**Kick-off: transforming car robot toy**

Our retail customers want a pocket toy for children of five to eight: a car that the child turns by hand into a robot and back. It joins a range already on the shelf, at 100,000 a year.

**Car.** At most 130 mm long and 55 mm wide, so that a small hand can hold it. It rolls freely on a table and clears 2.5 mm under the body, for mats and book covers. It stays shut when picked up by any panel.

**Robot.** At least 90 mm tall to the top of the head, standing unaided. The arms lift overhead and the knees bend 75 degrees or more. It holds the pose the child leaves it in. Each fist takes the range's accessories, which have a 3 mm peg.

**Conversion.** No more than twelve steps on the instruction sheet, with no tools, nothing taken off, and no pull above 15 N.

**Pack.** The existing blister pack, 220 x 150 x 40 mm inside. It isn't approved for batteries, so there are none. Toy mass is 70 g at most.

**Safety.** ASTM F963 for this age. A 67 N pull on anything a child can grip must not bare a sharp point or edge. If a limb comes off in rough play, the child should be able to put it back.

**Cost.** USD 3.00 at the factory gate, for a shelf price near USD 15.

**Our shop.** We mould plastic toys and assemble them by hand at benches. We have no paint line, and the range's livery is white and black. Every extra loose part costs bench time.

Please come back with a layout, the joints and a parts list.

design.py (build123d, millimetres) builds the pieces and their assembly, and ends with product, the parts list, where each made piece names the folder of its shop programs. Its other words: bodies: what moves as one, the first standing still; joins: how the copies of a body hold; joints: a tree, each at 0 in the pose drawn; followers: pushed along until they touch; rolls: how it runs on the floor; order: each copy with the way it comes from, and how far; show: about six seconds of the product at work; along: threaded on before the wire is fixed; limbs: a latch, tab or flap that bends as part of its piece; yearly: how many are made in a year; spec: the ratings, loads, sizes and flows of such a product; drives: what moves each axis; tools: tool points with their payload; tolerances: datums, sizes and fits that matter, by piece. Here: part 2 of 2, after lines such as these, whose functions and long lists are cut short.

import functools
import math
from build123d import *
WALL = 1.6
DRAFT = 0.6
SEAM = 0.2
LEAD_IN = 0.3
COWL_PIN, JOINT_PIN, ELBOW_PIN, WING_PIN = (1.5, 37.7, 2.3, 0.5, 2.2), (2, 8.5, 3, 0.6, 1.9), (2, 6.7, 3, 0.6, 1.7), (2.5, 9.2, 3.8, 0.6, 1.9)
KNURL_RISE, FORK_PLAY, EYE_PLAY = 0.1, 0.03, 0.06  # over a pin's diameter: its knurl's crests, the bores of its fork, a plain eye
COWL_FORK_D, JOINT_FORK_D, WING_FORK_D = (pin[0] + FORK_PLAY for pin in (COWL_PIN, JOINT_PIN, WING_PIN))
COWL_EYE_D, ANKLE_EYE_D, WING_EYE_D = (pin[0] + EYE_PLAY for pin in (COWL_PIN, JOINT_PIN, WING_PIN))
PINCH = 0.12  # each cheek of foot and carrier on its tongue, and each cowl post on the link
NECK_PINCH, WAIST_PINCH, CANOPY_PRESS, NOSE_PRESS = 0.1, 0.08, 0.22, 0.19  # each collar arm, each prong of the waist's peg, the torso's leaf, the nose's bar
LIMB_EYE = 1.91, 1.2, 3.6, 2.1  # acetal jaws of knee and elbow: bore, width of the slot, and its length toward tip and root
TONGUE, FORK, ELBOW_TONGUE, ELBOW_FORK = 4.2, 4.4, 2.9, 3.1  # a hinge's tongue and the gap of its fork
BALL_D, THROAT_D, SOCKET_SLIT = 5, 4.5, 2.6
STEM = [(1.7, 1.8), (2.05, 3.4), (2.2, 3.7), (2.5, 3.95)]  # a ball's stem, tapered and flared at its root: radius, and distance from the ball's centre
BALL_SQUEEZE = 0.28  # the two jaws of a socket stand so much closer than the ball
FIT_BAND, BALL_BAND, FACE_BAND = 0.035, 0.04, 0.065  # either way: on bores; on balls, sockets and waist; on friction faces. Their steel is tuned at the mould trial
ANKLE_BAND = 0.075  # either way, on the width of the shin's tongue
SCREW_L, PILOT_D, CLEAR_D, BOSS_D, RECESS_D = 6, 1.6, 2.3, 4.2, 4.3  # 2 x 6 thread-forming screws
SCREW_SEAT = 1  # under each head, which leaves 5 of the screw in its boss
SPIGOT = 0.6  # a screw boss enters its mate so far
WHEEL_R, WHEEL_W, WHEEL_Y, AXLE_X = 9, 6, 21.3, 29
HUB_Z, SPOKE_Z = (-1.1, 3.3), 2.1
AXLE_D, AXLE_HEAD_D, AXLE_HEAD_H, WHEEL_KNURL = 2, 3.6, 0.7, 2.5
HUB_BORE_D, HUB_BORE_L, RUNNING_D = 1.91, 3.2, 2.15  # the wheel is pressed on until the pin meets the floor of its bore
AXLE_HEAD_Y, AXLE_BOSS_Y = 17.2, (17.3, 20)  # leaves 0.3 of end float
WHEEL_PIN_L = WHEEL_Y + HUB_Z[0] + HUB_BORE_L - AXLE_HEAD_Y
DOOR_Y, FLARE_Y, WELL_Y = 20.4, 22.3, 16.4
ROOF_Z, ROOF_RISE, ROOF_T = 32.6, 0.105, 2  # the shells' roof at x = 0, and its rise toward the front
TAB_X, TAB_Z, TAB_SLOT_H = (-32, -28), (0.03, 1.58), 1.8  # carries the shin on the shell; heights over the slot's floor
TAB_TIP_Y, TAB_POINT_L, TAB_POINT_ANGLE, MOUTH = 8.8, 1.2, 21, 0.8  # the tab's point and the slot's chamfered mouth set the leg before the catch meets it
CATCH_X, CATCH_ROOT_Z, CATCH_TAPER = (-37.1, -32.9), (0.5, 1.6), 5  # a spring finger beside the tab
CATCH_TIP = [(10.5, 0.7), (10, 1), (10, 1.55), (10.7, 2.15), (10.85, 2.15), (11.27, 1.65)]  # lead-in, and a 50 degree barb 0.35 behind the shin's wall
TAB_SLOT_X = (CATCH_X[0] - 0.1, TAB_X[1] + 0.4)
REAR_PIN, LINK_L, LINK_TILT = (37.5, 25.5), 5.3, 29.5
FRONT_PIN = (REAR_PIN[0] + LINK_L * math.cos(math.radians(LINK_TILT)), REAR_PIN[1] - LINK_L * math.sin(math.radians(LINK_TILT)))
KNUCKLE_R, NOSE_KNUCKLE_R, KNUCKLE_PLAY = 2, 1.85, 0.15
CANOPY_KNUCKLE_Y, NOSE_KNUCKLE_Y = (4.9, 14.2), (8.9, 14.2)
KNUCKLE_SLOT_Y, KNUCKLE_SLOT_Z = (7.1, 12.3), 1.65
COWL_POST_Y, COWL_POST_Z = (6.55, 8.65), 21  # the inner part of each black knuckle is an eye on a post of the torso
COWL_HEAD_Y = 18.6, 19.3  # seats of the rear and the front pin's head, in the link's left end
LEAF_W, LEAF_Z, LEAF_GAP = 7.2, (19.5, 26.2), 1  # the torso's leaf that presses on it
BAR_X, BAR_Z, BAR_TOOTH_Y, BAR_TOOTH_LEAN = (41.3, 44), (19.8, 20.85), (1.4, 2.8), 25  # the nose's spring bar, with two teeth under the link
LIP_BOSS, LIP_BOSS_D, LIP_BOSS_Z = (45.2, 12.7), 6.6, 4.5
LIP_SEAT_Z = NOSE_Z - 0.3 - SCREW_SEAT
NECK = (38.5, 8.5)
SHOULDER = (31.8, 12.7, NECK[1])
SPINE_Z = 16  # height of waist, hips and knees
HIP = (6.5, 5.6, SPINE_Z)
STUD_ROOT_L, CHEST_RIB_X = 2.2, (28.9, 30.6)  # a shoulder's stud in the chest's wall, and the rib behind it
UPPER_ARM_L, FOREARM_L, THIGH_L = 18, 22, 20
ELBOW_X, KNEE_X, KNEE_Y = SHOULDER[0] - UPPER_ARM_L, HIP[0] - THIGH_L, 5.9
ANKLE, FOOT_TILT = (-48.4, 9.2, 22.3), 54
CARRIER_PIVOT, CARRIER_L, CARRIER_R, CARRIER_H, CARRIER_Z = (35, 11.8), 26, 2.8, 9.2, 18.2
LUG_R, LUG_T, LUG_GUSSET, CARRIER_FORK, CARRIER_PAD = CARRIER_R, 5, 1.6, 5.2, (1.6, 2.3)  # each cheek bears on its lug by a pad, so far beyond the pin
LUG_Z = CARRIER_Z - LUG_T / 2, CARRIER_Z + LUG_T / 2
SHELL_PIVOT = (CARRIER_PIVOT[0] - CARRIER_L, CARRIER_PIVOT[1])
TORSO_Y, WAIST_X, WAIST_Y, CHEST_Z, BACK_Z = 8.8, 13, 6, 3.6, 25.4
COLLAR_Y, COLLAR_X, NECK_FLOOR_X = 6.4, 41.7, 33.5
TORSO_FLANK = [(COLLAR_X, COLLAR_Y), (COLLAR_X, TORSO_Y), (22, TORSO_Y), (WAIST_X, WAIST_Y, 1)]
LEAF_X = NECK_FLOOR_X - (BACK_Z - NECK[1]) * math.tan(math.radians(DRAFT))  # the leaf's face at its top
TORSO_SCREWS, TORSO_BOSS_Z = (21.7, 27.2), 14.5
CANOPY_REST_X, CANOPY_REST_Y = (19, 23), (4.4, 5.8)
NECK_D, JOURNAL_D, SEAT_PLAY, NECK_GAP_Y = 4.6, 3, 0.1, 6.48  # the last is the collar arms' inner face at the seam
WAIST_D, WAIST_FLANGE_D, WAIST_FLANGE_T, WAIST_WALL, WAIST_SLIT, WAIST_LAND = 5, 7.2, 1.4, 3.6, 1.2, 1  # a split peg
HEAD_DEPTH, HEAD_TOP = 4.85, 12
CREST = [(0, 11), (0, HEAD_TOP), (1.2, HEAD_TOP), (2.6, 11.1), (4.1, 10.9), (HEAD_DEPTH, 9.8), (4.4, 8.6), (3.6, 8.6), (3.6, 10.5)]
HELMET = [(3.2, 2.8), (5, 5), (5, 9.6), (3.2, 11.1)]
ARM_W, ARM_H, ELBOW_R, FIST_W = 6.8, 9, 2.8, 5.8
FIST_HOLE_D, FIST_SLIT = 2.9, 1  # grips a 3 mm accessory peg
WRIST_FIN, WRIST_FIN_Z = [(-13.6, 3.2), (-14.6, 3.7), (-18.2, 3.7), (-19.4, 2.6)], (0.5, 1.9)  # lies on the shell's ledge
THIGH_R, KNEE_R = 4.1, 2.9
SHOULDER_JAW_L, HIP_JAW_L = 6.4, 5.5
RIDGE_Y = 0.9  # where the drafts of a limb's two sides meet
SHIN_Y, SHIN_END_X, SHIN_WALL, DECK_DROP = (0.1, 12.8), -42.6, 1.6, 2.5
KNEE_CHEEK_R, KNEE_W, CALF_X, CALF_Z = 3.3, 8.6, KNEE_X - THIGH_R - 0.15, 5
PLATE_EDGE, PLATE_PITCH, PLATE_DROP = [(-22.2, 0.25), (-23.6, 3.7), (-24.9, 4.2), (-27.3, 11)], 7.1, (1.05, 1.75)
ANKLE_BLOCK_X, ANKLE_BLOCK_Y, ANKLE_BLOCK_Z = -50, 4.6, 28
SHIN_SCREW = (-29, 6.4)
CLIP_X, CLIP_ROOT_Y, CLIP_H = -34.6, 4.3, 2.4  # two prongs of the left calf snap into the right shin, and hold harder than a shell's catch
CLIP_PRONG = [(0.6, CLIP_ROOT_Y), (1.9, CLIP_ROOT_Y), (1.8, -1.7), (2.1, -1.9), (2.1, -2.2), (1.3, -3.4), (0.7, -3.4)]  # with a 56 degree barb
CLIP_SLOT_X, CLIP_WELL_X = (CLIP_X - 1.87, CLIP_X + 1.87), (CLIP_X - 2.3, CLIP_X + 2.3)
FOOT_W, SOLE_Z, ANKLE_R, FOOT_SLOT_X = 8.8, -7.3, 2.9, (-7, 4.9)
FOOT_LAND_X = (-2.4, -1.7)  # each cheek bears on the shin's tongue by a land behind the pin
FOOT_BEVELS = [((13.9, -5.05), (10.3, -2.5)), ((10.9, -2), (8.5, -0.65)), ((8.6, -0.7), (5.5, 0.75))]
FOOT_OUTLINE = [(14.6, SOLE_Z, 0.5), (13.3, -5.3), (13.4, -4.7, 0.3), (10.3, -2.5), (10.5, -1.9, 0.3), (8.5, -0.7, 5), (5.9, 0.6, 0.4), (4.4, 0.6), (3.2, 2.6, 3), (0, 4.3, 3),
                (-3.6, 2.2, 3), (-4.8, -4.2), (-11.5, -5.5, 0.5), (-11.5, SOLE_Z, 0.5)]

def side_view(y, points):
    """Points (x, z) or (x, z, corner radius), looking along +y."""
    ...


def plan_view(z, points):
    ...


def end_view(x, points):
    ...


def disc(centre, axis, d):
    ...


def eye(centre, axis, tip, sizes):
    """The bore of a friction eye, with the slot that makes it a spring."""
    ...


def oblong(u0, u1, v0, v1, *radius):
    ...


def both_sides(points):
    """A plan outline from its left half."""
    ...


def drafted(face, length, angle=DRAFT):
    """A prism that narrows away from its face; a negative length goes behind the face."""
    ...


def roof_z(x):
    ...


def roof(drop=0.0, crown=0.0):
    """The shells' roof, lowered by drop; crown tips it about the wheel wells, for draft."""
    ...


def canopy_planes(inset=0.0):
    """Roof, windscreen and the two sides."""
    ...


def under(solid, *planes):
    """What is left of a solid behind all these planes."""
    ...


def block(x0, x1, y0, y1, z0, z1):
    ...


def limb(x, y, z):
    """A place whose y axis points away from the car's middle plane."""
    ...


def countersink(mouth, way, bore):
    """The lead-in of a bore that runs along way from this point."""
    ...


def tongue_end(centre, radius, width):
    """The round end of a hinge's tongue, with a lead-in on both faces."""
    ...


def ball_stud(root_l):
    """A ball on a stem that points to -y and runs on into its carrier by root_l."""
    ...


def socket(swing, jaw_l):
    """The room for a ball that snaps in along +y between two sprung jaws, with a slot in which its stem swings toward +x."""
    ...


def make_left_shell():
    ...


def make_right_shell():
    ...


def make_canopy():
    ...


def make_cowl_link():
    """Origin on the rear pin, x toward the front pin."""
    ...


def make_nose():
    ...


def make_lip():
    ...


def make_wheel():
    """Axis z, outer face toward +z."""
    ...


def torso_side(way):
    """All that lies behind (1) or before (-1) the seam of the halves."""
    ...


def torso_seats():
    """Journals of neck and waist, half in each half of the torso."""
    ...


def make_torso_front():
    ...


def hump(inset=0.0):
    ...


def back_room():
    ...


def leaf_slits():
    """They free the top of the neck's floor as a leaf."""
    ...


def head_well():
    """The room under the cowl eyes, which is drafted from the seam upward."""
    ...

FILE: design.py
def make_torso_back():
    x, z = REAR_PIN
    r = KNUCKLE_R - 0.05
    blank = drafted(plan_view(NECK[1], both_sides([(NECK_FLOOR_X, COLLAR_Y), *TORSO_FLANK])), 20)
    with BuildPart() as torso:
        add(under(blank, Plane.XY.offset(BACK_Z), hump(), Plane((COLLAR_X - 0.1, 0, 12), z_dir=(9.5, 0, 2.6))))  # the collar rises to the cowl posts
        post = [(x - r - 1.2, COWL_POST_Z - 2.5), (x + r + 0.08, COWL_POST_Z - 2.5), (x + r, z), (x - r, z), (x - r - 0.03, COWL_POST_Z + 1.2), (x - r - 1.15, COWL_POST_Z - 0.1)]
        for side in (1, -1):  # posts for the cowl eyes, and rests for the shut canopy
            add(drafted(plan_view(COWL_POST_Z, oblong(NECK_FLOOR_X - 0.25, COLLAR_X, side * (LEAF_W + LEAF_GAP) / 2, side * 10)), 5, -1), mode=Mode.SUBTRACT)
            add(Solid.extrude(side_view(0, post), (0, side * 10, 0)) & blank)
            add(under(drafted(plan_view(BACK_Z - 0.5, oblong(*CANOPY_REST_X, *(side * y for y in CANOPY_REST_Y))), 8), canopy_planes(WALL + 0.1)[1]))
        for room in (head_well(), back_room(), torso_side(-1), *torso_seats()):
            add(room, mode=Mode.SUBTRACT)
        # the leaf, with a lead-in for the canopy's drum
        add(drafted(plan_view(BACK_Z, oblong(LEAF_X - WALL, LEAF_X, -LEAF_W / 2, LEAF_W / 2)), LEAF_Z[1] - BACK_Z, 10))
        add(leaf_slits(), mode=Mode.SUBTRACT)
        half = LEAF_W / 2 + LEAF_GAP + 0.4
        extrude(plan_view(BACK_Z - WALL - 0.1, oblong(LEAF_X - WALL - LEAF_GAP, LEAF_X - WALL, -half, half)), 3, mode=Mode.SUBTRACT)
        for screw_x in TORSO_SCREWS:
            add(drafted(disc((screw_x, 0, BACK_Z - 1), Axis.Z, 6.6), TORSO_BOSS_Z - SPIGOT - BACK_Z + 1))
        for screw_x in TORSO_SCREWS:
            extrude(disc((screw_x, 0, TORSO_BOSS_Z), Axis.Z, BOSS_D + 0.1), -1, mode=Mode.SUBTRACT)
            extrude(disc((screw_x, 0, TORSO_BOSS_Z), Axis.Z, CLEAR_D), 3, mode=Mode.SUBTRACT)
            add(drafted(disc((screw_x, 0, BACK_Z), Axis.Z, RECESS_D + 0.1), TORSO_BOSS_Z + SCREW_SEAT - BACK_Z), mode=Mode.SUBTRACT)
        for side in (1, -1):
            extrude(disc((SHOULDER[0], side * (SHOULDER[1] - STEM[-1][1] - STUD_ROOT_L - 0.2), SHOULDER[2]), Axis.Y, 2 * STEM[-1][0] + SEAT_PLAY), side * 3, mode=Mode.SUBTRACT)
            # closed cowl eye, with a land that presses on the link's middle knuckle
            y0, land = CANOPY_KNUCKLE_Y[0], KNUCKLE_PLAY + PINCH
            flank = Plane((0, side * TORSO_Y, NECK[1]), z_dir=(0, side, math.tan(math.radians(DRAFT))))
            add(under(Solid.extrude(disc((x, side * y0, z), Axis.Y, 2 * r), (0, side * 5, 0)), flank))
            add(Solid.make_cone(r, r - land, land, Plane((x, side * y0, z), z_dir=(0, -side, 0))))
            extrude(side_view(side * KNUCKLE_SLOT_Y[0], oblong(x - 3, x + 0.3, z + KNUCKLE_SLOT_Z, z + 3)), side * 3, mode=Mode.SUBTRACT)
            extrude(disc((x, 0, z), Axis.Y, COWL_EYE_D), side * 10, mode=Mode.SUBTRACT)
            # lug for the carrier
            lug_x, y = CARRIER_PIVOT
            lug = [(lug_x - LUG_R, TORSO_Y - 1), (lug_x + LUG_R + LUG_GUSSET, TORSO_Y - 1), (lug_x + LUG_R + LUG_GUSSET, TORSO_Y), (lug_x + LUG_R, y - 0.5),
                   (lug_x + LUG_R, y + LUG_R, LUG_R - 0.2), (lug_x - LUG_R, y + LUG_R, LUG_R - 0.2)]
            add(drafted(plan_view(LUG_Z[0], [(p[0], side * p[1], *p[2:]) for p in lug]), LUG_T))
            extrude(disc((lug_x, side * y, LUG_Z[0]), Axis.Z, WING_EYE_D), LUG_T, mode=Mode.SUBTRACT)
            add(countersink((lug_x, side * y, LUG_Z[1]), (0, 0, -1), WING_EYE_D), mode=Mode.SUBTRACT)
        add(countersink((x, COWL_POST_Y[1], z), (0, -1, 0), COWL_EYE_D), mode=Mode.SUBTRACT)
    return torso.part


def make_head():
    """Origin on the neck axis, face toward +x."""
    helmet = [*HELMET, *((-y, z) for y, z in reversed(HELMET))]
    with BuildPart() as head:
        add(drafted(end_view(0, helmet), 4.1, 3))
        add(drafted(end_view(0, helmet), -HEAD_DEPTH, 3))
        add(drafted(end_view(-HEAD_DEPTH, [(y * 0.68, 7.1 + (z - 7.1) * 0.64) for y, z in helmet]), HEAD_DEPTH + 2.2, 1), mode=Mode.SUBTRACT)
        extrude(end_view(3.4, [(0, 6.4), (3.6, 7.3), (3.9, 8.8), (0, 7.9), (-3.9, 8.8), (-3.6, 7.3)]), 1, mode=Mode.SUBTRACT)  # visor
        add(drafted(end_view(3.9, [(1.6, 3.1), (2.8, 5.9), (0, 5.7), (-2.8, 5.9), (-1.6, 3.1)]), HEAD_DEPTH - 3.9, 10))  # mouth guard
        extrude(side_view(0, CREST), 0.7, both=True)
        for side in (1, -1):  # ear fins
            extrude(end_view(0, [(side * y, z) for y, z in ((4.5, 5.2), (6.1, 6.2), (6.1, HEAD_TOP), (5.2, HEAD_TOP), (4.5, 9.6))]), 1.2, both=True)
        extrude(end_view(0, oblong(-2.6, 2.6, 0, 3.2)), 1.7, both=True)
        add(tongue_end((0, 0, 0), NECK_D / 2, 2 * (NECK_GAP_Y + NECK_PINCH)))  # the collar's arms press on its ends
        extrude(disc((0, 0, 0), Axis.Y, JOURNAL_D), TORSO_Y - 0.2, both=True)
        chamfer(head.edges().filter_by(GeomType.CIRCLE).filter_by(lambda e: abs(e.center().Y) > TORSO_Y - 0.3), LEAD_IN)
    return head.part


def make_pelvis():
    """Origin midway between the hip balls."""
    waist = WAIST_X - HIP[0]
    with BuildPart() as pelvis:
        belt = oblong(THIGH_R + 0.3, waist - 0.1, -7.4, 7.4, 0.4)
        for way in (1, -1):
            add(drafted(plan_view(0, belt), way * 5.5))
            add(drafted(plan_view(0, oblong(-3.2, THIGH_R + 1, -1.5, 1.5)), way * 5.4))
        for way in (1, -1):
            split(bisect_by=Plane((-3.2, 0, way * 1.5), z_dir=(-1, 0, way * 1.3)), keep=Keep.BOTTOM)
        for side in (1, -1):
            add(limb(0, side * HIP[1], 0) * ball_stud(0.5))
        for way in (1, -1):  # cored between the stems
            add(drafted(disc((0, 0, 0), Axis.Z, 1.2), way * 5.5, -DRAFT), mode=Mode.SUBTRACT)
        # split peg for the waist: a land near the end of each prong presses on the torso's seat
        end = waist + WAIST_WALL
        extrude(disc((waist - 1, 0, 0), Axis.X, WAIST_D), WAIST_WALL + 1.5)
        for side in (1, -1):
            extrude(disc((end - WAIST_LAND, side * (SEAT_PLAY / 2 + WAIST_PINCH), 0), Axis.X, WAIST_D), WAIST_LAND + 0.5)
        extrude(disc((end + 0.15, 0, 0), Axis.X, WAIST_FLANGE_D), WAIST_FLANGE_T)
        for way in (1, -1):
            add(drafted(plan_view(0, oblong(waist - 0.7, end + 3, -WAIST_SLIT / 2, WAIST_SLIT / 2, WAIST_SLIT / 2 - 0.05)), way * 6, -DRAFT), mode=Mode.SUBTRACT)
    return pelvis.part


# ---------------------------------------------------------------- limbs
def make_upper_arm():
    """Origin in the shoulder ball, y outward; turned over about x it serves the other side."""
    with BuildPart() as arm:
        shape = both_sides([(3.2, 3.2), (2.2, 4.2), (-5.4, 4.2), (-8, 3), (-13.3, 3)])
        add(drafted(side_view(RIDGE_Y, shape), 3.3 - RIDGE_Y, 10))
        add(drafted(side_view(RIDGE_Y, shape), -2.6 - RIDGE_Y, 1))
        split(bisect_by=Plane((3.15, -1.2, 0), z_dir=(2.1, -1.2, 0)), keep=Keep.BOTTOM)  # clears the chest as the arm lifts
        extrude(side_view(0, oblong(-UPPER_ARM_L, -13, -ELBOW_R, ELBOW_R)), ELBOW_TONGUE / 2, both=True)
        add(tongue_end((-UPPER_ARM_L, 0, 0), ELBOW_R, ELBOW_TONGUE))
        add(drafted(side_view(-2.6, oblong(-11.8, -SHOULDER_JAW_L - WALL, -1.5, 1.5, 0.5)), 4.4, 1), mode=Mode.SUBTRACT)
        add(socket(80, SHOULDER_JAW_L), mode=Mode.SUBTRACT)
        extrude(eye((-UPPER_ARM_L, 0, 0), Axis.Y, (-1, 0, 0), LIMB_EYE), ELBOW_FORK / 2, both=True, mode=Mode.SUBTRACT)
        add(countersink((-UPPER_ARM_L, -ELBOW_TONGUE / 2, 0), (0, 1, 0), LIMB_EYE[0]), mode=Mode.SUBTRACT)
    return arm.part


def make_forearm():
    """Origin on the elbow pin."""
    w, h = ARM_W / 2, ARM_H / 2
    with BuildPart() as arm:
        plan = both_sides([(3, w), (-14.2, w), (-15, 2), (-18.2, 2), (-18.4, FIST_W / 2), (-FOREARM_L - 3, FIST_W / 2, 1.7)])
        for way in (1, -1):
            add(drafted(plan_view(0, plan), way * (h + 0.5)))
        profile = [(3.1, 3.2), (2.4, 4.2), (-3, h + 0.1), (-13, h + 0.1), (-16.8, 2.4), (-18.2, 2.4), (-19, 3.2), (-FOREARM_L - 3.1, 3.2, 1), (-FOREARM_L - 3.1, -3.2, 1), (-19, -3.2),
                   (-18.2, -2.4), (-16.8, -2.4), (-14.5, -h), (-3, -h), (1.4, -2.9), (3.1, -1)]
        extrude(side_view(0, profile), w + 1, both=True, mode=Mode.INTERSECT)
        add(drafted(plan_view(-h - 0.1, oblong(-ELBOW_R - 0.15, 5, -ELBOW_FORK / 2 - 0.05, ELBOW_FORK / 2 + 0.05)), h + ELBOW_R + 0.2, 0.5), mode=Mode.SUBTRACT)  # fork, roofed as the stop
        add(drafted(plan_view(h + 0.2, oblong(-13.2, -4.4, WALL - w, w - WALL, 0.5)), WALL - ARM_H - 0.2, 1), mode=Mode.SUBTRACT)
        extrude(plan_view(WRIST_FIN_Z[0], both_sides(WRIST_FIN)), WRIST_FIN_Z[1] - WRIST_FIN_Z[0])
        hole_x = 0.3 - FOREARM_L
        for way in (1, -1):  # accessory hole through the slit fist
            add(drafted(disc((hole_x, 0, 0), Axis.Z, FIST_HOLE_D), way * 3.3, -0.5), mode=Mode.SUBTRACT)
            add(countersink((hole_x, 0, way * 3.2), (0, 0, -way), FIST_HOLE_D), mode=Mode.SUBTRACT)
            add(drafted(plan_view(0, oblong(hole_x - 5, hole_x + 4.2, -FIST_SLIT / 2, FIST_SLIT / 2, FIST_SLIT / 2 - 0.05)), way * 3.3, -DRAFT), mode=Mode.SUBTRACT)
        for z in (-1.5, 0, 1.5):  # fingers
            extrude(side_view(0, [(-FOREARM_L - 2.8, z), (-FOREARM_L - 3.2, z + 0.4), (-FOREARM_L - 3.2, z - 0.4)]), w, both=True, mode=Mode.SUBTRACT)
        extrude(disc((0, 0, 0), Axis.Y, JOINT_FORK_D), w + 1, both=True, mode=Mode.SUBTRACT)
        for side in (1, -1):
            add(countersink((0, side * w, 0), (0, -side, 0), JOINT_FORK_D), mode=Mode.SUBTRACT)
    return arm.part


def make_thigh():
    """Origin in the hip ball, y outward; turned over about x it serves the other side."""
    knee_y = KNEE_Y - HIP[1]
    with BuildPart() as thigh:
        shape = [(THIGH_R, -THIGH_R, THIGH_R - 0.1), (THIGH_R, THIGH_R, THIGH_R - 0.1), (4.9 - THIGH_L, THIGH_R, 1.5), (4.9 - THIGH_L, -THIGH_R, 1.5)]
        add(drafted(side_view(RIDGE_Y, shape), 2.3, 24))
        add(drafted(side_view(RIDGE_Y, shape), -3.2, 8))
        extrude(side_view(knee_y, oblong(-THIGH_L, 6 - THIGH_L, -KNEE_R, KNEE_R)), TONGUE / 2, both=True)
        add(tongue_end((-THIGH_L, knee_y, 0), KNEE_R, TONGUE))
        add(drafted(side_view(-2.3, oblong(-13.2, -HIP_JAW_L - WALL, -2.2, 2.2, 0.5)), 4, 1), mode=Mode.SUBTRACT)
        add(socket(32, HIP_JAW_L), mode=Mode.SUBTRACT)
        extrude(eye((-THIGH_L, knee_y, 0), Axis.Y, (-1, 0, 0), LIMB_EYE), FORK / 2, both=True, mode=Mode.SUBTRACT)
        add(countersink((-THIGH_L, knee_y + TONGUE / 2, 0), (0, -1, 0), LIMB_EYE[0]), mode=Mode.SUBTRACT)
    return thigh.part


def shin_plan(inset=0.0):
    """The outline that shin and cover share."""
    y0, y1 = SHIN_Y[0] + inset, SHIN_Y[1] - inset
    return [(SHIN_END_X + inset, y0), (-21 - inset / 3, y0), (CALF_X - inset, y0 + 2.2 - inset / 2), (CALF_X - inset, y1 - 3.2 + inset / 2), (-21.5 - inset / 3, y1), (SHIN_END_X + inset, y1, 0.6)]


def shin_slots():
    """The slots in the seam of shin and cover, each with a chamfered mouth: outside for the shell, inside for the other leg."""
    slots = []
    for span, floor, roof_h, face, way in ((TAB_SLOT_X, 0, TAB_SLOT_H, SHIN_Y[1], 1), (CLIP_SLOT_X, -0.1, CLIP_H + 0.1, SHIN_Y[0], -1)):
        throat = side_view(face - way * MOUTH, oblong(*span, SPINE_Z + floor, SPINE_Z + roof_h))
        slots += [Solid.extrude(throat, (0, -way * (SHIN_WALL - MOUTH + 0.08), 0)), drafted(throat, way * (MOUTH + 0.1), -45)]
    return slots


def knee_slope(inset=0.0):
    return Plane((-22, 0, roof_z(-22) - DECK_DROP), z_dir=(0.66, 0, 1)).offset(-inset)


@functools.cache
def shin_body():
    """What the two shins share, given for the left."""
    with BuildPart() as shin:
        add(under(drafted(plan_view(SPINE_Z, shin_plan()), 15, 0.5), roof(DECK_DROP), knee_slope()))
        # knee fork, roofed as the stop
        y0, y1 = KNEE_Y - KNEE_W / 2, KNEE_Y + KNEE_W / 2
        add(under(drafted(plan_view(SPINE_Z, oblong(CALF_X - 1.5, KNEE_X + KNEE_CHEEK_R, y0, y1)), 12, 0.5), knee_slope()))
        extrude(disc((KNEE_X, y0 + 0.05, SPINE_Z), Axis.Y, 2 * KNEE_CHEEK_R - 0.1), KNEE_W - 0.1)
        slot = drafted(plan_view(SPINE_Z - 4, oblong(KNEE_X - KNEE_R - 0.5, KNEE_X + 5, KNEE_Y - FORK / 2 - 0.05, KNEE_Y + FORK / 2 + 0.05)), 14, 0.5)
        add(under(slot, knee_slope(SHIN_WALL)).cut(block(KNEE_X + 1.6, 0, 0, 12, SPINE_Z, 30)), mode=Mode.SUBTRACT)
        add(under(slot, Plane.XY.offset(SPINE_Z + KNEE_R + 0.1)), mode=Mode.SUBTRACT)
        extrude(disc((KNEE_X, 0, SPINE_Z), Axis.Y, JOINT_FORK_D), 12, mode=Mode.SUBTRACT)
        add(countersink((KNEE_X, y1, SPINE_Z), (0, -1, 0), JOINT_FORK_D), mode=Mode.SUBTRACT)
        # three stepped deck plates
        for k in range(3):
            front = [(x - k * PLATE_PITCH, y) for x, y in PLATE_EDGE]
            back = [(max(x - PLATE_PITCH - 0.3, SHIN_END_X + 0.15), y) for x, y in reversed(front)]
            x = front[0][0]
            top = Plane((x, 0, roof_z(x) - PLATE_DROP[0]), z_dir=(-ROOF_RISE - (PLATE_DROP[1] - PLATE_DROP[0]) / PLATE_PITCH, -0.06, 1))
            add(under(Solid.extrude(plan_view(22, front + back), (0, 0, 9)), top, roof(DECK_DROP + 0.5).reverse()))
        # block beside the ankle, and the ankle's tongue
        add(drafted(plan_view(SPINE_Z, oblong(ANKLE_BLOCK_X, SHIN_END_X + 0.3, SHIN_Y[0], ANKLE_BLOCK_Y)), ANKLE_BLOCK_Z - SPINE_Z, 0.5))
        chamfer(shin.edges().filter_by(lambda e: abs(e.center().Z - ANKLE_BLOCK_Z) < 0.01 and e.center().X < SHIN_END_X + 0.3 and e.center().Y > 1), 0.4)
        extrude(plan_view(24, oblong(SHIN_END_X, SHIN_END_X + 0.45, 1.3, 3.3)), ANKLE_BLOCK_Z - 25.2)  # pad on the block's front
        x, y, z = ANKLE
        extrude(side_view(y, [(x, z + ANKLE_R), (SHIN_END_X + 0.5, z + ANKLE_R - 0.8), (SHIN_END_X + 0.5, SPINE_Z), (SHIN_END_X, SPINE_Z), (x - 1.6, z - 2.4)]), TONGUE / 2, both=True)
        add(tongue_end(ANKLE, ANKLE_R, TONGUE))
        extrude(disc(ANKLE, Axis.Y, ANKLE_EYE_D), FORK / 2, both=True, mode=Mode.SUBTRACT)
        add(countersink((x, y + TONGUE / 2, z), (0, -1, 0), ANKLE_EYE_D), mode=Mode.SUBTRACT)
        # hollow, screw boss, and the slots for the shell's tab and catch and for the clip between the legs
        add(under(drafted(plan_view(SPINE_Z, shin_plan(SHIN_WALL)), 15, 0.5), roof(DECK_DROP + 1), knee_slope(SHIN_WALL)), mode=Mode.SUBTRACT)
        add(drafted(plan_view(SPINE_Z, oblong(ANKLE_BLOCK_X + 1.3, SHIN_END_X - 0.2, SHIN_Y[0] + 1.3, ANKLE_BLOCK_Y - 1.3)), ANKLE_BLOCK_Z - SPINE_Z - WALL, 0.5), mode=Mode.SUBTRACT)
        for rib in (oblong(SHIN_SCREW[0] - 0.6, SHIN_SCREW[0] + 0.6, 1, 12), oblong(-41.5, SHIN_SCREW[0], SHIN_SCREW[1] - 0.6, SHIN_SCREW[1] + 0.6)):
            add(under(drafted(plan_view(27, rib), SPINE_Z + 3 - 27, 0.5), roof(DECK_DROP + 0.5)))
        add(drafted(disc((*SHIN_SCREW, 26.4), Axis.Z, BOSS_D + 0.1), SPINE_Z - SPIGOT - 26.4))
        add(drafted(disc((*SHIN_SCREW, SPINE_Z - SPIGOT), Axis.Z, PILOT_D + 0.04), 8, 0.5), mode=Mode.SUBTRACT)
        add(shin_slots(), mode=Mode.SUBTRACT)
    return shin.part


def make_left_shin():
    """Its inner slot is as wide as its cover's well, so that the prongs stand free in it."""
    with BuildPart() as shin:
        add(shin_body())
        extrude(side_view(SHIN_Y[0], oblong(*CLIP_WELL_X, SPINE_Z, SPINE_Z + CLIP_H + 0.1)), SHIN_WALL + 0.1, mode=Mode.SUBTRACT)
    return shin.part


def make_right_shin():
    with BuildPart() as shin:
        add(shin_body())
        mirror(about=Plane.XZ, mode=Mode.REPLACE)
    return shin.part


def calf(inset):
    slopes = Plane((SHIN_END_X, 0, SPINE_Z - 0.4), z_dir=(-1.1, 0, -1)), Plane((-21.5, 0, CALF_Z), z_dir=(0.9, 0, -1))
    return under(drafted(plan_view(SPINE_Z, shin_plan(inset)), CALF_Z + inset - SPINE_Z, 1), *(p.offset(-inset) for p in slopes))


def calf_cover():
    """What the two calves share, given for the left."""
    with BuildPart() as cover:
        add(calf(0))
        add(calf(SHIN_WALL), mode=Mode.SUBTRACT)
        for x, foot in ((-23.2, CALF_Z + 1), (-38, SPINE_Z - 4.1)):  # cross ribs, which rise between the shin's walls
            add(drafted(plan_view(foot, oblong(x - 0.65, x + 0.65, SHIN_Y[0] + 1, SHIN_Y[1] - 1)), SPINE_Z - foot - 0.1, 0.5))
            add(drafted(plan_view(SPINE_Z - 0.1, oblong(x - 0.55, x + 0.55, SHIN_Y[0] + SHIN_WALL + 0.1, SHIN_Y[1] - SHIN_WALL - 0.1)), 1.5, 1))
        add(drafted(disc((*SHIN_SCREW, CALF_Z + 1), Axis.Z, 6.7), SPINE_Z - CALF_Z - 1))
        extrude(disc((*SHIN_SCREW, SPINE_Z), Axis.Z, BOSS_D + 0.1), -SPIGOT, mode=Mode.SUBTRACT)
        extrude(disc((*SHIN_SCREW, SPINE_Z), Axis.Z, CLEAR_D), -3, mode=Mode.SUBTRACT)
        add(drafted(disc((*SHIN_SCREW, CALF_Z), Axis.Z, RECESS_D + 0.1), SPINE_Z - SPIGOT - SCREW_SEAT - CALF_Z), mode=Mode.SUBTRACT)
        add(shin_slots(), mode=Mode.SUBTRACT)
    return cover.part


def make_left_shin_cover():
    """Its inner wall steps back for the two prongs that clip the legs together."""
    (x0, x1), top = CLIP_WELL_X, SPINE_Z + CLIP_H
    with BuildPart() as cover:
        add(calf_cover())
        screw_way = Solid.extrude(disc((*SHIN_SCREW, CALF_Z), Axis.Z, RECESS_D + 1), (0, 0, SPINE_Z - CALF_Z))
        add(drafted(plan_view(CALF_Z, oblong(x0 - 1.4, x1 + 1.5, -1, CLIP_ROOT_Y + WALL)), SPINE_Z - CALF_Z).cut(screw_way) & calf(0))
        add(drafted(plan_view(SPINE_Z + 0.01, oblong(x0, x1, -1, CLIP_ROOT_Y)), CALF_Z - 1 - SPINE_Z, -DRAFT), mode=Mode.SUBTRACT)
        extrude(plan_view(SPINE_Z, oblong(x0, x1, CLIP_ROOT_Y, CLIP_ROOT_Y + WALL - 0.15)), CLIP_H)
        for way in (1, -1):
            extrude(plan_view(SPINE_Z, [(CLIP_X + way * x, y) for x, y in CLIP_PRONG]), CLIP_H)
        split(bisect_by=Plane((0, CLIP_PRONG[4][1], top), z_dir=(0, -0.6, 1)), keep=Keep.BOTTOM)  # lead-in
    return cover.part


def make_right_shin_cover():
    with BuildPart() as cover:
        add(calf_cover())
        mirror(about=Plane.XZ, mode=Mode.REPLACE)
    return cover.part


def make_foot():
    """Origin on the ankle pin, toe toward +x, sole down."""
    w = FOOT_W / 2
    with BuildPart() as foot:
        extrude(side_view(0, FOOT_OUTLINE), w + 0.1, both=True)
        add(drafted(plan_view(SOLE_Z, oblong(-13, 16, -w - 0.05, w + 0.05)), 13), mode=Mode.INTERSECT)
        # bevelled edges, a notch in the toe cap and the tooth on the instep
        for side in (1, -1):
            for (x0, z0), (x1, z1) in FOOT_BEVELS:
                ConvexPolyhedron([(x, side * y, z + high) for x, z in ((x0, z0), (x1, z1)) for y, high in ((w - 0.9, 0.3), (w + 0.3, 0.3), (w + 0.3, -0.9))], mode=Mode.SUBTRACT)
        extrude(plan_view(-2.7, [(11, -2), (9.4, -1.4), (9.4, 1.4), (11, 2)]), 3, mode=Mode.SUBTRACT)
        extrude(side_view(0, [(5.2, 0), (5.2, 0.8), (6.2, 0.85), (7.2, -0.3)]), 1, both=True)
        # fork for the shin's tongue, and the hollow under the toe
        (x0, x1), gap, land = FOOT_LAND_X, FORK / 2 + 0.1, TONGUE / 2 - PINCH - SOLE_Z * math.tan(math.radians(0.5))
        fork = [(FOOT_SLOT_X[0], gap), (x0 - 0.5, gap), (x0, land), (x1, land), (x1 + 0.5, gap), (FOOT_SLOT_X[1], gap, 0.8)]
        add(drafted(plan_view(SOLE_Z, both_sides(fork)), 13, 0.5), mode=Mode.SUBTRACT)
        add(under(drafted(plan_view(SOLE_Z, oblong(6.3, 12, WALL - w, w - WALL, 0.5)), 8, 1), Plane((6.3, 0, -1.4), z_dir=(0.78, 0, 1))), mode=Mode.SUBTRACT)
        extrude(disc((0, 0, 0), Axis.Y, JOINT_FORK_D), w + 1, both=True, mode=Mode.SUBTRACT)
        for side in (1, -1):
            add(countersink((0, side * w, 0), (0, -side, 0), JOINT_FORK_D), mode=Mode.SUBTRACT)
    return foot.part


def make_shell_carrier():
    """Origin midway between its two upright pins; it fits either way up and either way round. The cheeks of each fork spring on their lug."""
    half, r = CARRIER_L / 2, CARRIER_R
    root, (near, far), gap, pad = half - LUG_R - 0.3, CARRIER_PAD, CARRIER_FORK / 2, LUG_T / 2 - PINCH
    cheek = [(root, gap, 0.4), (half + near - 0.4, gap), (half + near, pad), (half + far, pad), (half + r + 0.1, gap + 0.1)]
    with BuildPart() as carrier:
        extrude(plan_view(0, oblong(-half - r, half + r, -r, r, r - 0.1)), CARRIER_H / 2, both=True)
        chamfer([e for face in carrier.faces().filter_by(Axis.Z) for e in face.edges()], LEAD_IN)
        for way in (1, -1):
            extrude(side_view(0, [(way * p[0], *p[1:]) for p in both_sides(cheek)]), r, both=True, mode=Mode.SUBTRACT)
            add(drafted(side_view(way * r, oblong(4.9 - half, half - 4.9, WALL - CARRIER_H / 2, CARRIER_H / 2 - WALL, 0.6)), way * (1.4 - r), 2), mode=Mode.SUBTRACT)
            extrude(disc((way * half, 0, 0), Axis.Z, WING_FORK_D), CARRIER_H, both=True, mode=Mode.SUBTRACT)
            for side in (1, -1):
                add(countersink((way * half, 0, side * CARRIER_H / 2), (0, 0, -side), WING_FORK_D), mode=Mode.SUBTRACT)
    return carrier.part

# ---------------------------------------------------------------- pins and screws
def pin_profile(d, length, head_d, head_h, knurl_l):
    """Half the section of a hinge pin. It is pressed in until its head seats; the knurl under the head is drawn as a plain band"""
    r, crest, head = d / 2, (d + KNURL_RISE) / 2, head_d / 2
    return [(0, -head_h), (head - SEAM, -head_h), (head, SEAM - head_h), (head, 0), (crest, 0), (crest, knurl_l - SEAM), (r, knurl_l), (r, length - 1.5 * LEAD_IN), (r - LEAD_IN, length), (0, length)]


def hinge_pin(sizes):
    """Origin under the head, point toward +z."""
    with BuildPart() as pin:
        revolve(side_view(0, pin_profile(*sizes)), Axis.Z)
    return pin.part


def make_cowl_pin():
    return hinge_pin(COWL_PIN)


def make_joint_pin():
    return hinge_pin(JOINT_PIN)


def make_elbow_pin():
    return hinge_pin(ELBOW_PIN)


def make_wing_pin():
    return hinge_pin(WING_PIN)


def make_wheel_pin():
    """Origin under the head. The tip's knurl has its crests flush with the shank, to pass the running bore, and isn't drawn"""
    with BuildPart() as pin:
        extrude(disc((0, 0, 0), Axis.Z, AXLE_D), WHEEL_PIN_L)
        chamfer(pin.edges().sort_by(Axis.Z)[-1], LEAD_IN)
        extrude(disc((0, 0, 0), Axis.Z, AXLE_HEAD_D), -AXLE_HEAD_H)
        fillet(pin.edges().sort_by(Axis.Z)[0], LEAD_IN)
    return pin.part


def make_screw():
    """Pan head thread-forming screw 2 x 6, drawn without its thread."""
    with BuildPart() as screw:
        with BuildSketch(Plane.XZ):
            Polygon((0, -SCREW_L), (0.2, -SCREW_L), (1, 1.6 - SCREW_L), (1, 0), (1.9, 0), (1.9, 0.96), (1.3, 1.66), (0, 1.66), align=None)
        revolve(axis=Axis.Z)
        with BuildSketch(Plane.XY.offset(1.66)):
            Rectangle(2, 0.45)
            Rectangle(0.45, 2)
        extrude(amount=-0.9, mode=Mode.SUBTRACT)
    return screw.part


# ---------------------------------------------------------------- assembly
SIDES = {"left": 1, "right": -1}
WHEELS = [(x, s) for x in (AXLE_X, -AXLE_X) for s in SIDES.values()]
WHEEL_CLOCK = {AXLE_X: 75, -AXLE_X: 247}


def outward(x, y, z):
    """A place whose z axis points away from the car's middle plane."""
    return Location((x, y, z), (math.copysign(90, -y), 0, 0))


def inward(x, y, z):
    return Location((x, y, z), (math.copysign(90, y), 0, 0))


if __name__ == "__main__":
    wheel, wheel_pin, joint_pin, cowl_pin, screw = make_wheel(), make_wheel_pin(), make_joint_pin(), make_cowl_pin(), make_screw()
    upper_arm, forearm, thigh, foot, carrier, elbow_pin = make_upper_arm(), make_forearm(), make_thigh(), make_foot(), make_shell_carrier(), make_elbow_pin()
    wing_pin, sides, upward = make_wing_pin(), SIDES.values(), Rot(180, 0, 0)
    assembly = Compound(children=[
        Location((NECK[0], 0, NECK[1])) * make_head(),  # Head-1
        Location() * make_torso_front(),  # Torso front-1
        Location() * make_torso_back(),  # Torso back-1
        Location((HIP[0], 0, SPINE_Z)) * make_pelvis(),  # Pelvis-1
        Location() * make_canopy(),  # Canopy-1
        Location((REAR_PIN[0], 0, REAR_PIN[1]), (0, LINK_TILT, 0)) * make_cowl_link(),  # Cowl link-1
        Location() * make_nose(),  # Nose-1
        Location() * make_lip(),  # Lip-1
        inward(REAR_PIN[0], COWL_HEAD_Y[0], REAR_PIN[1]) * cowl_pin,  # Cowl pin-1
        inward(FRONT_PIN[0], COWL_HEAD_Y[1], FRONT_PIN[1]) * cowl_pin,  # Cowl pin-2
        Location() * make_left_shell(),  # Left side shell-1
        Location() * make_right_shell(),  # Right side shell-1
        *[Location((CARRIER_PIVOT[0] - CARRIER_L / 2, s * CARRIER_PIVOT[1], CARRIER_Z)) * carrier for s in sides],  # Shell carrier
        *[outward(x, s * WHEEL_Y, WHEEL_R) * Rot(0, 0, WHEEL_CLOCK[x]) * wheel for x, s in WHEELS],  # Wheel
        *[outward(x, s * AXLE_HEAD_Y, WHEEL_R) * wheel_pin for x, s in WHEELS],  # Wheel pin
        *[limb(SHOULDER[0], s * SHOULDER[1], SHOULDER[2]) * upper_arm for s in sides],  # Upper arm
        *[Location((ELBOW_X, s * SHOULDER[1], SHOULDER[2])) * forearm for s in sides],  # Forearm
        *[limb(HIP[0], s * HIP[1], SPINE_Z) * thigh for s in sides],  # Thigh
        Location() * make_left_shin(),  # Left shin-1
        Location() * make_right_shin(),  # Right shin-1
        Location() * make_left_shin_cover(),  # Left shin cover-1
        Location() * make_right_shin_cover(),  # Right shin cover-1
        *[Location((ANKLE[0], s * ANKLE[1], ANKLE[2])) * Rot(0, FOOT_TILT, 0) * Rot(0, 0, 180) * foot for s in sides],  # Foot
        *[outward(ELBOW_X, s * (SHOULDER[1] - ARM_W / 2), SHOULDER[2]) * elbow_pin for s in sides],  # Elbow pin
        *[inward(KNEE_X, s * (KNEE_Y + KNEE_W / 2), SPINE_Z) * joint_pin for s in sides],  # Joint pin
        *[inward(ANKLE[0], s * (ANKLE[1] + FOOT_W / 2), ANKLE[2]) * joint_pin for s in sides],  # Joint pin
        *[Location((x, s * y, CARRIER_Z + CARRIER_H / 2)) * upward * wing_pin for x, y in (CARRIER_PIVOT, SHELL_PIVOT) for s in sides],  # Wing pin
        *[Location((x, 0, TORSO_BOSS_Z + SCREW_SEAT)) * screw for x in TORSO_SCREWS],  # Screw
        *[Location((SHIN_SCREW[0], s * SHIN_SCREW[1], SPINE_Z - SPIGOT - SCREW_SEAT)) * upward * screw for s in sides],  # Screw
        *[Location((LIP_BOSS[0], s * LIP_BOSS[1], LIP_SEAT_Z)) * upward * screw for s in sides],  # Screw
    ])

# ---------------------------------------------------------------- product
WHITE, BLACK = "#e6e8f2 plastic", "#161618 plastic"
MATERIALS = [("ABS", WHITE, ["Left side shell", "Right side shell", "Nose", "Head"]),
             ("polycarbonate (PC)", WHITE, ["Torso front"]),
             ("ABS", BLACK, ["Canopy", "Lip", "Wheel", "Torso back", "Forearm", "Left shin", "Right shin", "Left shin cover", "Right shin cover"]),
             ("acetal (POM)", WHITE, ["Cowl link", "Upper arm", "Thigh"]),
             ("acetal (POM)", BLACK, ["Shell carrier", "Foot"]),
             ("PA6", BLACK, ["Pelvis"]),
             ("steel C45", "nickel", ["Cowl pin"]),
             ("cold-heading steel C10C", "nickel", ["Joint pin", "Elbow pin", "Wing pin", "Wheel pin"])]
X, Y, Z, NEG_Y = [1, 0, 0], [0, 1, 0], [0, 0, 1], [0, -1, 0]
CARRIER_SWING, SHELL_SWING = 93, 107  # a wing has no stop beside its pins: it swings until its front wheel meets the collar, or its roof the shut canopy
COWL_OPEN = {"canopy": 22, "cowl": 95}
WINGS_OUT = {**COWL_OPEN, "left carrier": 90, "right carrier": 90, "left shell": 39, "right shell": 39}
ARMS_FORWARD = {"left shoulder.turn": -90, "right shoulder.turn": 90}
ARMS_OUT = {"left shoulder.tilt": 45, "right shoulder.tilt": 45}
LEGS_APART = {"left hip.tilt": 5, "right hip.tilt": 5}
LEGS_FREE = {"canopy": 118, "left carrier": 55, "right carrier": 55, "left shell": 40, "right shell": 40, **ARMS_FORWARD}


def pair(joint, angle):
    return {f"{side} {joint}": angle for side in SIDES}


STANCE = {**pair("shoulder.tilt", 16), **pair("shoulder.turn", 0), **pair("elbow", 50), **pair("hip.tilt", 10), "left hip.turn": -11, "right hip.turn": 11,
          **pair("knee", 0), **pair("ankle", 47)}


def hinge(name, on, moves, at, axis, span, grip, **more):
    """A friction hinge; grip is the two copies of which one springs on the other."""
    return {"name": name, "type": "hinge", "on": on, "moves": moves, "at": list(at), "axis": axis, **({"range": span} if span else {}), "holds_by": grip, **more}


bodies = {"head": ["Head-1"], "torso": ["Torso front-1", "Torso back-1", "Screw-1", "Screw-2"], "pelvis": ["Pelvis-1"], "canopy": ["Canopy-1"],
          "cowl link": ["Cowl link-1", "Cowl pin-1", "Cowl pin-2"], "nose": ["Nose-1", "Lip-1", "Screw-5", "Screw-6"]}
rear_pin, front_pin = (REAR_PIN[0], 0, REAR_PIN[1]), (FRONT_PIN[0], 0, FRONT_PIN[1])
joints = [hinge("neck", "head", "torso", (NECK[0], 0, NECK[1]), NEG_Y, [0, 180], ["Head-1", "Torso front-1"], after={"cowl": 100, "nose": 60}, lifted=True),
          hinge("canopy", "torso", "canopy", rear_pin, Y, [0, 120], ["Canopy-1", "Torso back-1"]),
          hinge("cowl", "torso", "cowl link", rear_pin, NEG_Y, [0, 120], ["Cowl link-1", "Torso back-1"]),
          hinge("nose", "cowl link", "nose", front_pin, NEG_Y, [0, 80], ["Cowl link-1", "Nose-1"]),
          hinge("waist", "torso", "pelvis", (WAIST_X, 0, SPINE_Z), X, None, ["Pelvis-1", "Torso back-1"], after={**WINGS_OUT, **ARMS_FORWARD}, lifted=True)]
joins = [["Cowl pin-1", "Cowl link-1", "press"], ["Cowl pin-2", "Cowl link-1", "press"]]
sub_assemblies, fitting, catches, followers = [], [], [], []
for n, (side, s) in enumerate(SIDES.items(), 1):
    other = "right" if s > 0 else "left"
    shell, shin, cover = (f"{side.title()} {piece}-1" for piece in ("side shell", "shin", "shin cover"))
    elbow_pin, knee_pin, ankle_pin, carrier_pin, shell_pin = f"Elbow pin-{n}", *(f"{kind} pin-{k}" for kind in ("Joint", "Wing") for k in (n, n + 2))
    bodies |= {f"{side} carrier": [f"Shell carrier-{n}", carrier_pin, shell_pin], f"{side} shell": [shell], f"{side} upper arm": [f"Upper arm-{n}"],
               f"{side} forearm": [f"Forearm-{n}", elbow_pin], f"{side} thigh": [f"Thigh-{n}"], f"{side} shin": [shin, cover, knee_pin, f"Screw-{n + 2}"],
               f"{side} foot": [f"Foot-{n}", ankle_pin]}
    joins += [[elbow_pin, f"Forearm-{n}", "press"], [knee_pin, shin, "press"], [ankle_pin, f"Foot-{n}", "press"],
              [carrier_pin, f"Shell carrier-{n}", "press"], [shell_pin, f"Shell carrier-{n}", "press"]]
    joints += [
        hinge(f"{side} carrier", "torso", f"{side} carrier", (CARRIER_PIVOT[0], s * CARRIER_PIVOT[1], CARRIER_Z), [0, 0, -s], [0, CARRIER_SWING], [f"Shell carrier-{n}", "Torso back-1"], after=COWL_OPEN),
        hinge(f"{side} shell", f"{side} carrier", f"{side} shell", (SHELL_PIVOT[0], s * SHELL_PIVOT[1], CARRIER_Z), [0, 0, s], [0, SHELL_SWING], [f"Shell carrier-{n}", shell],
              after={"cowl": COWL_OPEN["cowl"], f"{side} carrier": 90}),
        {"name": f"{side} shoulder", "type": "ball", "on": "torso", "moves": f"{side} upper arm", "at": [SHOULDER[0], s * SHOULDER[1], SHOULDER[2]], "axis": [0, s, 0],
         "range": {"tilt": [0, 80], "lean": [-20, 20], "turn": sorted([-190 * s, 40 * s])}, "holds_by": [f"Upper arm-{n}", "Torso front-1"], "after": WINGS_OUT, "lifted": True},
        hinge(f"{side} elbow", f"{side} upper arm", f"{side} forearm", (ELBOW_X, s * SHOULDER[1], SHOULDER[2]), NEG_Y, [0, 90], [elbow_pin, f"Upper arm-{n}"], after=WINGS_OUT, lifted=True),
        {"name": f"{side} hip", "type": "ball", "on": "pelvis", "moves": f"{side} thigh", "at": [HIP[0], s * HIP[1], SPINE_Z], "axis": [0, s, 0],
         "range": {"tilt": [0, 30], "lean": [-20, 20], "turn": [-70, 70]}, "holds_by": [f"Thigh-{n}", "Pelvis-1"], "after": {**LEGS_FREE, f"{other} hip.tilt": 30}, "lifted": True},
        hinge(f"{side} knee", f"{side} thigh", f"{side} shin", (KNEE_X, s * KNEE_Y, SPINE_Z), NEG_Y, [0, 90], [knee_pin, f"Thigh-{n}"], after={**WINGS_OUT, **ARMS_OUT, **LEGS_APART}, lifted=True),
        hinge(f"{side} ankle", f"{side} shin", f"{side} foot", (ANKLE[0], s * ANKLE[1], ANKLE[2]), Y, [-30, 90], [f"Foot-{n}", shin], after=WINGS_OUT)]
    span = sorted([s * (CATCH_TIP[1][0] - 0.2), s * (WELL_Y - 0.1)])
    catches.append({"name": f"{side} catch", "of": shell, "box": [[CATCH_X[0] - 0.2, span[0], SPINE_Z], [CATCH_X[1] + 0.2, span[1], SPINE_Z + 2.6]],
                    "at": [sum(CATCH_X) / 2, s * WELL_Y, SPINE_Z + sum(CATCH_ROOT_Z) / 2], "axis": [s, 0, 0], "range": [0, 4]})
    followers.append({"joint": f"{side} catch", "between": [shell, shin], "toward": -1})
    span = sorted([CLIP_X + s * 0.3, CLIP_X + s * 2.25])
    catches.append({"name": f"{'front' if s > 0 else 'rear'} prong", "of": "Left shin cover-1", "box": [[span[0], CLIP_PRONG[-1][1] - 0.2, SPINE_Z - 0.1], [span[1], CLIP_ROOT_Y - 0.1, SPINE_Z + CLIP_H + 0.1]],
                    "at": [CLIP_X + s * 1.25, CLIP_ROOT_Y, SPINE_Z + CLIP_H / 2], "axis": [0, 0, -s], "range": [0, 3.4]})
    followers.append({"joint": catches[-1]["name"], "between": ["Left shin cover-1", "Right shin-1"], "toward": -1})
    out, wheel_steps = [0, s, 0], []
    for k, end, x in ((n, "front", AXLE_X), (n + 2, "rear", -AXLE_X)):
        bodies[f"{side} {end} wheel"] = [f"Wheel-{k}", f"Wheel pin-{k}"]
        joins.append([f"Wheel pin-{k}", f"Wheel-{k}", "press"])
        joints.append({"name": f"{side} {end} wheel", "type": "hinge", "on": f"{side} shell", "moves": f"{side} {end} wheel", "at": [x, s * WHEEL_Y, WHEEL_R], "axis": Y})
        wheel_steps += [{"put": [f"Wheel pin-{k}"], "from": [0, -s, 0], "travel": 25}, {"put": [f"Wheel-{k}"], "from": out, "travel": 12}]
    sub_assemblies += [
        {"group": f"{side} leg", "steps": [
            {"put": [shin]}, {"put": [cover], "from": [0, 0, -1], "travel": 12}, {"put": [f"Screw-{n + 2}"], "from": [0, 0, -1], "travel": 15},
            {"put": [f"Foot-{n}"], "from": [-1, 0, 0], "travel": 20}, {"put": [ankle_pin], "from": out, "travel": 12},
            {"put": [f"Thigh-{n}"], "from": X, "travel": 15}, {"put": [knee_pin], "from": out, "travel": 12}]},
        {"group": f"{side} arm", "steps": [{"put": [f"Upper arm-{n}"]}, {"put": [f"Forearm-{n}"], "from": [-1, 0, 0], "travel": 15}, {"put": [elbow_pin], "from": [0, -s, 0], "travel": 12}]},
        {"group": f"{side} wing", "steps": [{"put": [shell]}, *wheel_steps, {"put": [f"Shell carrier-{n}"], "from": [0, -s, 0], "travel": 20}, {"put": [shell_pin], "from": Z, "travel": 20}]}]
    # Legs and arms snap over their balls as they are put on.
    fitting += [{"put": [f"@{side} leg"], "from": out, "travel": 25}, {"put": [f"@{side} arm"], "from": out, "travel": 20},
                {"put": [f"@{side} wing"], "from": out, "travel": 35}, {"put": [carrier_pin], "from": Z, "travel": 20}]

# Bores, balls and journals that set a grip have a band on their size; of two pinching faces, the first is the datum of the second.
S = SIDES.values()
bores = {"Upper arm": [(-UPPER_ARM_L, 0, 0)], "Thigh": [(-THIGH_L, KNEE_Y - HIP[1], 0)], "Wheel": [(0, 0, HUB_Z[0] + HUB_BORE_L / 2)],
         "Cowl link": [(x, COWL_HEAD_Y[0] - 1, 0) for x in (0, LINK_L)], "Forearm": [(0, s * (ARM_W / 2 - 1), 0) for s in S], "Foot": [(0, s * (FOOT_W / 2 - 1), 0) for s in S],
         "Shell carrier": [(way * CARRIER_L / 2, 0, s * (CARRIER_H / 2 - 1)) for way in S for s in S],
         **{f"{side.title()} shin": [(KNEE_X, s * (KNEE_Y + KNEE_W / 2 - 1), SPINE_Z)] for side, s in SIDES.items()}}
balls = {**{piece: [(0, 0, s * (BALL_D - BALL_SQUEEZE) / 2) for s in S] for piece in ("Upper arm", "Thigh")},
         "Pelvis": [(BALL_D / 2, s * HIP[1], 0) for s in S] + [(WAIST_X + WAIST_WALL - WAIST_LAND / 2 - HIP[0], s * ((WAIST_D + SEAT_PLAY) / 2 + WAIST_PINCH), 0) for s in S],
         "Torso front": [(SHOULDER[0] + BALL_D / 2, s * SHOULDER[1], SHOULDER[2]) for s in S] + [(WAIST_X + WAIST_WALL / 2, 0, SPINE_Z - (WAIST_D + SEAT_PLAY) / 2)],
         "Torso back": [(WAIST_X + WAIST_WALL / 2, 0, SPINE_Z + (WAIST_D + SEAT_PLAY) / 2)]}
pinches = {"Torso back": [(CARRIER_PIVOT[0] + 2, CARRIER_PIVOT[1], z) for z in LUG_Z],
           "Shell carrier": [(CARRIER_L / 2 + sum(CARRIER_PAD) / 2, 0, s * (LUG_T / 2 - PINCH)) for s in S],
           "Foot": [(sum(FOOT_LAND_X) / 2, s * (TONGUE / 2 - PINCH), 0) for s in S],
           **{f"{side.title()} side shell": [(SHELL_PIVOT[0] - 2, s * SHELL_PIVOT[1], z) for z in LUG_Z] for side, s in SIDES.items()},
           "Head": [(0, s * (NECK_GAP_Y + NECK_PINCH), -1.8) for s in S],
           "Torso front": [(NECK[0], s * (NECK_GAP_Y + 0.02), NECK[1] - 1.8) for s in S],
           "Cowl link": [(0, s * (CANOPY_KNUCKLE_Y[0] - KNUCKLE_PLAY), 1.4) for s in S]}
tongues = {f"{side.title()} shin": [(ANKLE[0] - 2, s * ANKLE[1] + way * TONGUE / 2, ANKLE[2]) for way in S] for side, s in SIDES.items()}
springs = {"Torso back": [(LEAF_X, 0, BACK_Z - 0.5), *((REAR_PIN[0], s * (CANOPY_KNUCKLE_Y[0] - KNUCKLE_PLAY - PINCH), REAR_PIN[1] + 1.2) for s in S)],
           "Nose": [(FRONT_PIN[0] + 0.7, s * sum(BAR_TOOTH_Y) / 2, FRONT_PIN[1] - 1.5) for s in S]}
close_fits = {piece: {"datums": [list(faces.pop(0))], "features": []} for piece, faces in (pinches | tongues).items()}
for places, band in ((bores, {"size": [-FIT_BAND, FIT_BAND]}), (balls, {"size": [-BALL_BAND, BALL_BAND]}), (pinches, {"place": FACE_BAND}), (tongues, {"place": ANKLE_BAND}), (springs, {"place": FACE_BAND})):
    for piece, points in places.items():
        close_fits.setdefault(piece, {"features": []})["features"] += [{"at": [round(v, 2) for v in at], **band} for at in points]

product = {
    "name": "Transforming car robot toy",
    "yearly": 100000,
    "pieces": {**{name: {"folder": name.lower().replace(" ", "_"), "material": material, "finish": finish} for material, finish, names in MATERIALS for name in names},
               "Screw": {"bought": "TAPPING 2x6"}},
    "drives": [],  # every axis is moved by hand
    "tools": [{"on": f"Forearm-{n}", "at": [ELBOW_X - FOREARM_L, s * SHOULDER[1], SHOULDER[2]], "payload_kg": 0} for n, s in enumerate(SIDES.values(), 1)],  # no rated load
    "bodies": bodies,
    "joins": joins,
    "joints": joints,
    "limbs": catches,
    "followers": followers,
    "tolerances": close_fits,
    "rolls": {"along": X, "wheels": [[name, copies[0]] for name, copies in bodies.items() if name.endswith("wheel")]},
    "order": [
        {"put": ["Torso front-1"]}, {"put": ["Head-1", "Pelvis-1"], "from": Z, "travel": 20}, {"put": ["Torso back-1"], "from": Z, "travel": 25},
        {"put": ["Screw-1", "Screw-2"], "from": Z, "travel": 20},
        *sub_assemblies, *fitting,
        {"group": "front end", "steps": [
            {"put": ["Nose-1"]}, {"put": ["Lip-1"], "from": [0, 0, -1], "travel": 15}, {"put": ["Screw-5", "Screw-6"], "from": [0, 0, -1], "travel": 15},
            {"put": ["Cowl link-1"], "from": [-0.5, 0, 0.87], "travel": 15}, {"put": ["Cowl pin-2"], "from": Y, "travel": 42}]},
        {"put": ["Canopy-1"], "from": Z, "travel": 20}, {"put": ["@front end"], "from": X, "travel": 25}, {"put": ["Cowl pin-1"], "from": Y, "travel": 42}],
    "show": [{"move": {"roll": 60}, "seconds": 0.8},
             {"move": COWL_OPEN, "seconds": 0.5},
             {"move": {**pair("carrier", 90), **pair("shell", 90)}, "seconds": 0.6},
             {"move": {"canopy": 0}, "seconds": 0.3},
             {"move": {"cowl": 100, "nose": 75}, "seconds": 0.4},
             {"move": {"neck": 90, **pair("shell", 50), **pair("shoulder.tilt", 45)}, "seconds": 0.8},
             {"move": {"waist": 180}, "seconds": 0.6},
             {"move": LEGS_APART, "seconds": 0.2},
             {"move": STANCE, "seconds": 0.5},
             {"move": {"right shoulder.turn": 110, "right elbow": 10, "left hip.turn": 60, "left knee": 70}, "seconds": 0.6},
             {"move": {**STANCE, "left shoulder.turn": -110, "left elbow": 10, "right hip.turn": -60, "right knee": 70}, "seconds": 0.7},
             {"move": STANCE, "seconds": 0.6}],
    "spec": {"grams": 54, "size": [116.5, 49, 35]},
}
